Our sample preparation labs dilute, mix, spin and store liquid samples 96 at a time, on robots and by hand.
We need a single-use, square-well deep well plate with 96 wells, and expect to use about 500,000 a year.

1. Each well works with 1.8 mL of sample, and leaves at least 4 mm of air under the closure for mixing. The plate is at most 46 mm high, to suit our stackers.
2. The footprint follows ANSI/SLAS 1: 127.76 x 85.48 mm, +-0.25 mm, with corner radii of 1.6 to 4.8 mm. The flange at the foot follows ANSI/SLAS 3: 2.41 +-0.38 mm high and at least 1.27 mm wide.
3. The wells lie in 8 rows of 12 at 9 mm pitch. A1 is centred 14.38 mm from the left edge and 11.24 mm from the rear.
4. Our silicone mats have plugs 3 mm long, for square mouths of 8.3 mm with 0.7 mm corner radii. Our heat sealer presses foil on with up to 1.3 kN. The foil is up to 0.2 mm thick and trimmed to the well field.
5. The last 50 µL gathers at the centre of a well, at least 1.5 mm deep, where a pipette tip can reach it.
6. Plates are spun at 1,800 x g with the working volume of watery sample, in flat carriers, without leaks or lasting distortion.
7. At rest, the undersides of the wells stay at least 1 mm clear of the bench.
8. An empty plate weighs at most 110 g. Grippers squeeze the middle of its long sides with up to 15 N.
9. Plates stack bare or foil-sealed, with at most 0.5 mm of sideways movement in all.
10. They withstand storage at -80 °C, an empty autoclave cycle of 20 minutes at 121 °C, water, 70% ethanol and dilute bleach.
11. A user can tell from above and from the side which way round a plate lies.

## Design

**What the spin asks for**

The centrifuge sets the strength. At the brief's limit, 96 x 1.8 mL of water is 173 g. With a plate of about 95 g, that makes 0.268 kg x 1,800 x 9.81 = 4.7 kN on the foot. People overfill wells, so I size for 2.2 mL a well at 2,000 x g: 0.306 kg x 2,000 x 9.81 = 6.0 kN. The heat sealer is milder, and I allow 1.5 kN for it.

**Ninety-six wells in a 9 mm grid**

A rack of loose tubes is the first alternative. The mat fixes the mouths at 8.3 mm, which leaves 0.7 mm between neighbours. Two separate tubes would get under 0.35 mm of wall each, with no gap to lift them out. So neighbours share their walls, and the plate is one piece.

With 0.5 degrees of draft a side, the dividers grow from 0.7 mm below the mouths to 1.3 mm near the bottom. The shaft averages 8.0 mm square over 35 mm, which is 2.2 mL, and the rounded bottom adds about 0.15 mL. The well holds 2.37 mL to the brim. A fill of 1.8 mL stands 8.5 mm below the rim, so 5.5 mm of air remains under a 3 mm plug. A plate 10 mm lower would hold about 1.75 mL to the brim and fail outright. The deck therefore stands at 41 mm and the rims at 41.5 mm.

For the bottom I compare flat, conical and round. On a flat floor 7.7 mm square, 50 µL is a film 0.85 mm deep. A 60 degree cone gathers it well, but is 6.7 mm deep and costs over 0.1 mL. A round bottom of 4.2 mm inside radius gives a pool 2.1 mm deep on the axis. A 15 degree flare leads from it into the square corners.

The bottoms are 0.8 mm thick. Where two domes meet underneath, a narrow land replaces the sharp crease.

The outer walls of the edge wells have liquid on one side only. At z = 10 mm, the overfilled case puts 29 mm of water above them, or 0.57 MPa at 2,000 x g. Across a clamped 7.75 mm panel, p x b² / 2t² gives 12 MPa at 1.2 mm thick. At 0.7 mm it would be 35 MPa, above polypropylene's yield of about 30. The outer walls are 1.2 mm.

**Getting 6 kN from the wells to the rim of the foot**

The domes hang 1.6 mm above the bench, so the load must travel outwards to the skirt. Filling the space between block and skirt would be stiff, but adds about 50 g, breaks the mass limit and makes thick sections that sink. Joining them by the 1.3 mm deck alone also fails. The block's 367 mm perimeter would carry 16 N/mm over a 2.7 mm gap on the long sides, which bends the deck at nearly 80 MPa.

So I hang upright webs in the gap: seven a side, five an end and one diagonal at each corner. They taper from 1.5 mm at the deck to 0.8 mm at the lower edge. Over about 33 mm of height, 28 webs offer some 1,000 mm², or 6 MPa in shear if they share evenly. The skirt is 1.0 mm thick at the top and 1.3 mm at the base. If its thinnest section took the whole 6 kN, about 400 mm² would see 15 MPa.

**A foot that also stacks**

The skirt is 124.5 x 82.3 mm at its base, which leaves the flange 1.57 mm wide on the long sides. Inside the foot, a rebate 0.8 mm deep drops over the deck of the plate below with 0.14 mm of play a side.

This sets the outside draft. With 1 degree, the deck shrinks to 123.2 x 81.0 mm, and the skirt's base overlaps the foot ring by 0.5 mm in plan. With 0.5 degrees the overlap would be under 0.2 mm, and the load would hang on the neck between rebate and flange. That neck is 1.6 mm high. The webs end in short flats level with the rebate's step, so they bear on the lower deck too.

When stacked, the domes clear the rims below by 1.6 - 0.8 - 0.5 = 0.3 mm, enough for the foil.

**Mouths, rims and marks**

The sealing rims stand 0.5 mm above the deck, so the platen touches nothing else. Each land is 0.5 mm wide, and a 10 degree lead-in, 0.6 mm deep, guides the plugs. The lands total about 986 mm², so 1.5 kN presses them at 1.5 MPa.

The H1 corner of the skirt is cut from 21 mm up, which shows from the side and leaves the foot whole for nests. An arrowhead sunk 0.2 mm in the deck points at A1.

**One shot of polypropylene**

Polystyrene softens below 121 °C. Polycarbonate survives the autoclave, but 105 cm³ at 1.2 g/cm³ is 126 g, over the limit. Medical-grade polypropylene at 0.905 g/cm³ gives 95 g and tolerates ethanol and dilute bleach. I add no pigment, so it is as clear as the resin allows.

At 500,000 a year, injection moulding is the fit. One impression at about 30 s a shot needs some 4,200 machine hours. The plate draws straight, without slides. The moving half forms the wells, rims and outside; the fixed half forms the domes, webs and inside of the skirt. Every upright face has at least 0.5 degrees of draft, except the 0.2 mm edges of the arrowhead and of the gate's dimple. The steel between block and long sides is only 2.7 to 3.2 mm thick, and will need care with cooling.

The gate must not mark a well, a land or the resting plane. I put one short sprue on a 5.5 mm pad between the four middle domes, 5 mm above the bench. Melt then runs outwards from the centre. The sprue is clipped and spotted off into a 2.6 mm dimple. A stripper plate ejects the part by its deck, below the sealing lands.

There are no bought parts and no assembly. After moulding, the plate is degated, cooled flat, inspected, leak tested and bagged.

**Check against the brief**

1. Capacity and height: met, with 5.5 mm of air over 1.8 mL and 41.5 mm overall.
2. Footprint and flange: met in nominal size, with 2.2 mm foot corners. Shrinkage of 1.6% is 2 mm over the length, so the +-0.25 mm must be measured on first shots. The flange is 2.41 mm high and 1.57 mm wide, but its corner radius leaves only about 1.27 mm flat on the long sides. That is just the width asked, with nothing for tolerance, so the 0.3 mm radius must get smaller before release.
3. Grid: met; A1 lies at 14.38 and 11.24 mm.
4. Closures: the mouths match the mat, and the sealer's load is met, at 1.5 MPa on the lands and a quarter of the 6 kN case in the webs, skirt and foot. Weld strength and the mat's grip are to be tested.
5. Last drop: depth met, 2.1 mm. The floor lies 39.1 mm below the rim, and the labs' tips must be checked for that reach.
6. Spin: not met yet, and to be tested once changed. The main sections stay at about half of yield, but at 6 kN I estimate small spots of 30 to 47 MPa at the rebate's corner, the ends of the middle webs and the middle creases. Scaled to 4.7 kN, some still pass 30 MPa, at up to 37, and may set locally. Before release, the neck between rebate and flange, the middle webs and the lands in the middle creases must be thickened until every spot stays below yield at 6 kN. That will cost some of the 15 g left under the mass limit, and perhaps more sink. The model doesn't have this thickening yet. I also estimate 0.9 mm of sag at 6 kN, which leaves the domes 0.7 mm clear. Above 2,000 x g the plate needs a support pad.
7. Clearance at rest: met, 1.6 mm.
8. Mass: met, 95 g. Grip: met. Even 20 N between the two widest-spaced middle webs, on a strip 15 mm wide and 1.0 mm thick, gives about 15 MPa.
9. Stacking: met in nominal size, with 0.3 mm of movement in all. Only 0.1 mm remains over 0.2 mm foil, so flatness must be measured on first shots; if plates bow by more, the domes must hang higher. With a mat on, the upper plate rides on its domes and the rebate doesn't engage; only the silicone's friction holds it. That stays open: the brief names only bare and foil-sealed stacks, so the labs must say whether they stack matted plates too. If they do, the domes must rise by about the mat's thickness over the rims.
10. Temperature and chemicals: to be tested. Polypropylene suits the liquids and the autoclave, if plates go in empty and unstacked. It is brittle at -80 °C, so knocks and drops there are to be tested.
11. Orientation: met, by the cut corner and the arrowhead.

The foot, web roots and gate pad are thicker than the walls around them, and may show light sink.

design.py (build123d, millimetres) builds the pieces and their assembly, and ends with product, the parts list, where each made piece names the folder of its shop programs. Its other words: order: each copy with the way it comes from, and how far; yearly: how many are made in a year; spec: the ratings, loads, sizes and flows of such a product.

FILE: design.py
"""96-well deep well plate, 2.2 mL square wells with U bottoms: one polypropylene moulding."""
from math import atan, atan2, cos, degrees, radians, sin, tan

from build123d import *


# Foot: ANSI/SLAS 1 footprint, ANSI/SLAS 3 short flange
LENGTH, WIDTH, FOOT_R = 127.76, 85.48, 2.2
FLANGE_H = 2.41
REBATE_H, STACK_PLAY = 0.8, 0.15  # inside the flange: takes the deck of the plate below in a stack
STEP_R = 0.3  # in both corners where the skirt meets the foot

# Skirt and deck
SKIRT_L, SKIRT_W, SKIRT_R = 124.5, 82.3, 1.8  # body of an SBS plate
SKIRT_DRAFT = 1  # outside: the deck, and so the rebate, is smaller than the skirt's base, which stands on the foot
DRAFT = 0.5  # on every other upright face
WALL = 1.3  # the deck, and the skirt at its base
DECK_Z, EDGE_R = 41.0, 0.4
KEY, KEY_Z = 5.0, 21.0  # cut corner at H1, and the height of its ledge
MARK_R, MARK_X, MARK_DEPTH = 2.0, -57.5, 0.2  # arrowhead sunk in the deck beside A1

# Wells: ANSI/SLAS 4 grid, centred on the foot, A1 at 14.38 and 11.24
COLUMNS, ROWS, PITCH = 12, 8, 9.0
GRID_L, GRID_W = (COLUMNS - 1) * PITCH, (ROWS - 1) * PITCH
MOUTH, MOUTH_R = 8.3, 0.7  # takes a square-plug mat
RIM_H = 0.5  # the sealing rims stand over the deck
LAND, LEAD_IN = 0.5, 10  # flat top of a rim, and the angle that leads from it into a mouth
HEIGHT = DECK_Z + RIM_H
BLOCK_WALL, DOME_WALL = 1.2, 0.8  # outer wall of the edge wells, and the U bottoms
DOME_R, DOME_Z = 5.0, 1.6  # outside of a U bottom, and its clearance over the bench
FLARE = 15  # cone that leads from a dome into the square corners
FLOOR_Z = 9.5  # web between the domes
CREASE_R, CREASE_FLARE = 2.8, 22  # narrow land that blunts the crease between two domes
GATE_Z, GATE_PAD = 5.0, 5.5  # the gate, between the four middle domes
SCAR_D, SCAR_DEPTH, SCAR_POINT = 2.6, 0.2, 118  # dimple where the sprue is taken off

# Ribs between the well block and the skirt
SIDE_RIBS = (-43.5, -29.5, -16, 0, 16, 29.5, 43.5)
END_RIBS = (-20, -11, 0, 11, 20)
RIB_T = 0.8  # at the lower edge
KNEE_X, KNEE_Y, RIB_SLOPE = 58.0, 37.5, 38  # where the ribs leave the rebate and climb to the wells

SLOPE = tan(radians(DRAFT))
CEILING_Z = DECK_Z - WALL
TAPER = 2 * tan(radians(SKIRT_DRAFT)) * (DECK_Z - FLANGE_H)
TOP_L, TOP_W = SKIRT_L - TAPER, SKIRT_W - TAPER

LEAN = atan(((WIDTH - TOP_W) / 2 - SLOPE * FLANGE_H) / (DECK_Z - EDGE_R - FLANGE_H))
REST_Z = (WIDTH / 2 - SLOPE * FLANGE_H) * cos(LEAN) + FLANGE_H * sin(LEAN)
POSE = Location(Plane((0, 0, REST_Z), x_dir=(0, 1, 0), z_dir=(-cos(LEAN), 0, -sin(LEAN))))


def hanging(outline, top, low, taper=DRAFT):
    """A prism of that outline at the height top, narrowing by the taper down to low."""
    with BuildPart() as prism:
        extrude(outline, amount=top - low, dir=(0, 0, 1), taper=taper)
        mirror(about=Plane.XY.offset(top / 2), mode=Mode.REPLACE)
    return prism.part


def round_wells(wall):
    """The outline that lies so far outside the mouths of the edge wells."""
    with BuildSketch() as outline:
        RectangleRounded(GRID_L + MOUTH + 2 * wall, GRID_W + MOUTH + 2 * wall, MOUTH_R + wall)
    return outline.sketch


def half_u(r, angle, top):
    """Half a U of radius r about a dome's centre, flaring at that angle up to the height top."""
    centre, flare = DOME_Z + DOME_R, radians(angle)
    tangent = (r * cos(flare), centre - r * sin(flare))
    rim = (tangent[0] + (top - tangent[1]) * tan(flare), top)
    with BuildSketch(Plane.XZ) as section:
        with BuildLine():
            RadiusArc((0, centre - r), tangent, -r)
            Polyline(tangent, rim, (0, top), (0, centre - r))
        make_face()
    return section.sketch


def bottom(inset, top):
    """A U bottom and its flare up to the height top, so far inside the dome's outer face."""
    with BuildPart() as form:
        revolve(half_u(DOME_R - inset, FLARE, top), axis=Axis.Z)
    return form.part.rotate(Axis.Z, 45)


def keel(length):
    """A bar along a line of domes, which shows only as the lands in their creases."""
    with BuildPart() as bar:
        extrude(half_u(CREASE_R, CREASE_FLARE, FLOOR_Z), amount=length / 2, both=True)
        mirror(about=Plane.YZ)
    return bar.part


def scar():
    """The dimple in the gate pad."""
    with BuildPart() as dimple:
        with BuildSketch(Plane.XY.offset(GATE_Z)):
            Circle(SCAR_D / 2)
        extrude(amount=SCAR_DEPTH)
        with Locations((0, 0, GATE_Z + SCAR_DEPTH)):
            Cone(SCAR_D / 2, 0, SCAR_D / 2 / tan(radians(SCAR_POINT / 2)), align=(Align.CENTER, Align.CENTER, Align.MIN))
    return dimple.part


def well():
    """The room in one well: 2.37 mL to the brim, 2.2 mL under foil, a working fill of 2.0 mL under a mat."""
    with BuildSketch() as mouth:
        RectangleRounded(MOUTH, MOUTH, MOUTH_R)
    with BuildSketch() as lip:
        RectangleRounded(PITCH - LAND, PITCH - LAND, MOUTH_R + (PITCH - LAND - MOUTH) / 2)
    with BuildPart() as room:
        add(hanging(mouth.sketch, HEIGHT, 0))
        add(bottom(DOME_WALL, HEIGHT), mode=Mode.INTERSECT)
        add(hanging(lip.sketch, HEIGHT, CEILING_Z, LEAD_IN))
    return room.part


def well_block():
    """The outside of the 96 wells: a drafted block on 96 domes."""
    with BuildPart() as block:
        with BuildSketch(Plane.XY.offset(FLOOR_Z)):
            Rectangle(LENGTH, WIDTH)
        extrude(amount=HEIGHT - FLOOR_Z)
        with GridLocations(PITCH, PITCH, COLUMNS, ROWS):
            add(bottom(0, FLOOR_Z))
        add(hanging(round_wells(BLOCK_WALL), HEIGHT, 0), mode=Mode.INTERSECT)
        with GridLocations(PITCH, PITCH, COLUMNS, 1):
            add(keel(GRID_W))
        with GridLocations(PITCH, PITCH, 1, ROWS):
            add(keel(GRID_L), rotation=(0, 0, 90))
        with BuildSketch(Plane.XY.offset(GATE_Z)):
            Circle(GATE_PAD / 2)
        extrude(amount=FLOOR_Z - GATE_Z)
        add(scar(), mode=Mode.SUBTRACT)
    return block.part


def ribs():
    """Seven ribs a side, five an end and four corner webs, from the outer wells out through the skirt."""
    root = RIB_T + 2 * SLOPE * (CEILING_Z - REBATE_H)
    corner = Vector(SKIRT_L / 2 - WALL, SKIRT_W / 2 - WALL)
    run = corner - Vector(GRID_L + PITCH, GRID_W + PITCH) / 2
    with BuildSketch() as plan:
        with Locations([(x, (GRID_W + WIDTH) / 4) for x in SIDE_RIBS]):
            Rectangle(root, (WIDTH - GRID_W) / 2)
        with Locations([((GRID_L + LENGTH) / 4, y) for y in END_RIBS]):
            Rectangle((LENGTH - GRID_L) / 2, root)
        with Locations(corner - run / 2):
            Rectangle(run.length + PITCH / 2, root, rotation=degrees(atan2(run.Y, run.X)))
        mirror(about=Plane.XZ)
        mirror(about=Plane.YZ)
    with BuildPart() as webs:
        add(hanging(plan.sketch, CEILING_Z, REBATE_H))
        with BuildSketch(Plane.XY.offset(REBATE_H)):
            Rectangle(2 * KNEE_X, 2 * KNEE_Y)
        extrude(amount=2 * FLOOR_Z, taper=RIB_SLOPE, mode=Mode.SUBTRACT)
    return webs.part


def cut_corner(inset):
    """What the key takes off the H1 corner, so far inside the skirt's outer face."""
    reach = KEY / 2 ** 0.5 + inset
    with BuildSketch() as key:
        with Locations((-SKIRT_L / 2, -SKIRT_W / 2)):
            Rectangle(2 * reach, 4 * reach, rotation=45)
    return hanging(key.sketch, HEIGHT, KEY_Z - inset)


def underside():
    """The open room under the deck, between skirt, ribs and wells."""
    with BuildPart() as room:
        with BuildSketch():
            RectangleRounded(TOP_L + 2 * STACK_PLAY, TOP_W + 2 * STACK_PLAY, SKIRT_R - TAPER / 2 + STACK_PLAY)
        extrude(amount=REBATE_H, taper=SKIRT_DRAFT)
        fillet(room.faces().sort_by(Axis.Z)[-1].edges(), STEP_R)
        with BuildSketch(Plane.XY.offset(REBATE_H)):
            RectangleRounded(SKIRT_L - 2 * WALL, SKIRT_W - 2 * WALL, SKIRT_R - WALL)
        extrude(amount=CEILING_Z - REBATE_H, taper=DRAFT)
        add(cut_corner(WALL), mode=Mode.SUBTRACT)
        add(ribs(), mode=Mode.SUBTRACT)
        add(well_block(), mode=Mode.SUBTRACT)
    return room.part


def make_plate():
    with BuildPart() as plate:
        with BuildSketch():
            RectangleRounded(LENGTH, WIDTH, FOOT_R)
        extrude(amount=FLANGE_H, taper=DRAFT)
        with BuildSketch(Plane.XY.offset(FLANGE_H)):
            RectangleRounded(SKIRT_L, SKIRT_W, SKIRT_R)
        extrude(amount=DECK_Z - FLANGE_H, taper=SKIRT_DRAFT)
        ledge = plate.faces().filter_by(Plane.XY).sort_by(Axis.Z)[1]
        fillet(ledge.inner_wires()[0].edges(), STEP_R)
        add(cut_corner(0), mode=Mode.SUBTRACT)
        fillet(plate.faces().sort_by(Axis.Z)[-1].edges(), EDGE_R)
        with BuildSketch(Plane.XY.offset(DECK_Z)):
            add(round_wells(PITCH - MOUTH))
        extrude(amount=RIM_H, taper=LEAD_IN)
        with BuildSketch(Plane.XY.offset(DECK_Z - MARK_DEPTH)):
            with Locations((MARK_X, GRID_W / 2)):
                RegularPolygon(MARK_R, 3)
        extrude(amount=MARK_DEPTH, mode=Mode.SUBTRACT)
        add(underside(), mode=Mode.SUBTRACT)
        with GridLocations(PITCH, PITCH, COLUMNS, ROWS):
            add(well(), mode=Mode.SUBTRACT)
    return plate.part


if __name__ == "__main__":
    plate = make_plate()
    assembly = Compound(children=[
        POSE * plate,  # Plate-1
    ])

# Handling: mass, and where fingers or jaws take hold
GRAMS = 95
WEIGHT = round(GRAMS * 9.81 / 1000, 2)
SIDE, LANDS, FIRST_COLUMN = ([round(v, 2) for v in (POSE * Pos(*point)).position] for point in (
    (0, -(SKIRT_W + TOP_W) / 4, (DECK_Z + FLANGE_H) / 2), (0, 0, HEIGHT), (-GRID_L / 2, 0, HEIGHT)))
DEPTH = HEIGHT - DOME_Z - DOME_WALL
TO_FOOT = [round(cos(LEAN), 3), 0, round(sin(LEAN), 3)]


def act(name, mate, at, by, curve, source="estimated from usual values", **more):
    return {"act": name, "mate": mate, "from": 0, "to": curve[-1][0], "grip": "Plate-1", "at": at,
            "by": [by], "curve": curve, "source": source, **more}


product = {
    "name": "96-well square deep well plate, 2.2 mL, U bottom",
    "yearly": 500000,
    "pieces": {"Plate": {"folder": "plate", "material": "PP medical", "finish": "clear"}},
    "order": [{"put": ["Plate-1"]}],
    "spec": {
        "size": [None, LENGTH, WIDTH],
        "grams": GRAMS,
        "mates": [["Plate-1", "SBS plate"], ["Plate-1", "wells 96"]],
        "wetted": ["Plate-1"],
        "meets": ["water", "ethanol", "bleach", "autoclave"],
        "range_c": [-80, 121],
        "rcf": 2000,  # full, standing on its foot in a flat carrier
        "loads": [{"on": "Plate-1", "newtons": 20, "way": [0, 0, -1], "at": SIDE},  # a gripper's squeeze
                  {"on": "Plate-1", "newtons": 1500, "way": TO_FOOT}],  # a heat sealer's platen, with the plate on its foot
        "acts": [
            act("lift", "bench", SIDE, "weight", [[0, 0], [0.5, WEIGHT], [50, WEIGHT]], "worked"),
            act("plate grip", "gripper", SIDE, "the skirt, backed by its middle ribs", [[0, 0], [0.05, 15]]),
            act("plate in nest", "SBS nest", SIDE, "the nest's locating spring on the flange",
                [[0, 0], [2.6, 0], [3.5, 5], [4.8, 3], [5, 10]]),
            # In the next three, one hand holds the plate and the other grips the pipette, mat or foil
            act("dip tips to the well bottoms", "multichannel pipette", FIRST_COLUMN, "free until the tips touch the domes",
                [[0, 0], [round(DEPTH - 0.2, 1), 0], [round(DEPTH, 1), 3]], hold="Plate-1"),
            act("roll mat on", "square-plug silicone mat", LANDS, "a column of plugs squeezed into the mouths",
                [[0, 0], [1, 35], [2.8, 25], [3, 50]], hold="Plate-1"),
            act("seal peel", "sealing foil", FIRST_COLUMN, "adhesive",
                [[0, 0], [3, 20], [9, 12], [105, 12], [110, 0]], hold="Plate-1"),
            act("stack", "deep well plate", SIDE, "weight, until the rebate seats on the deck below",
                [[0, -WEIGHT], [round(REBATE_H - 0.1, 1), -WEIGHT], [REBATE_H, 0]], "worked"),
        ],
    },
}
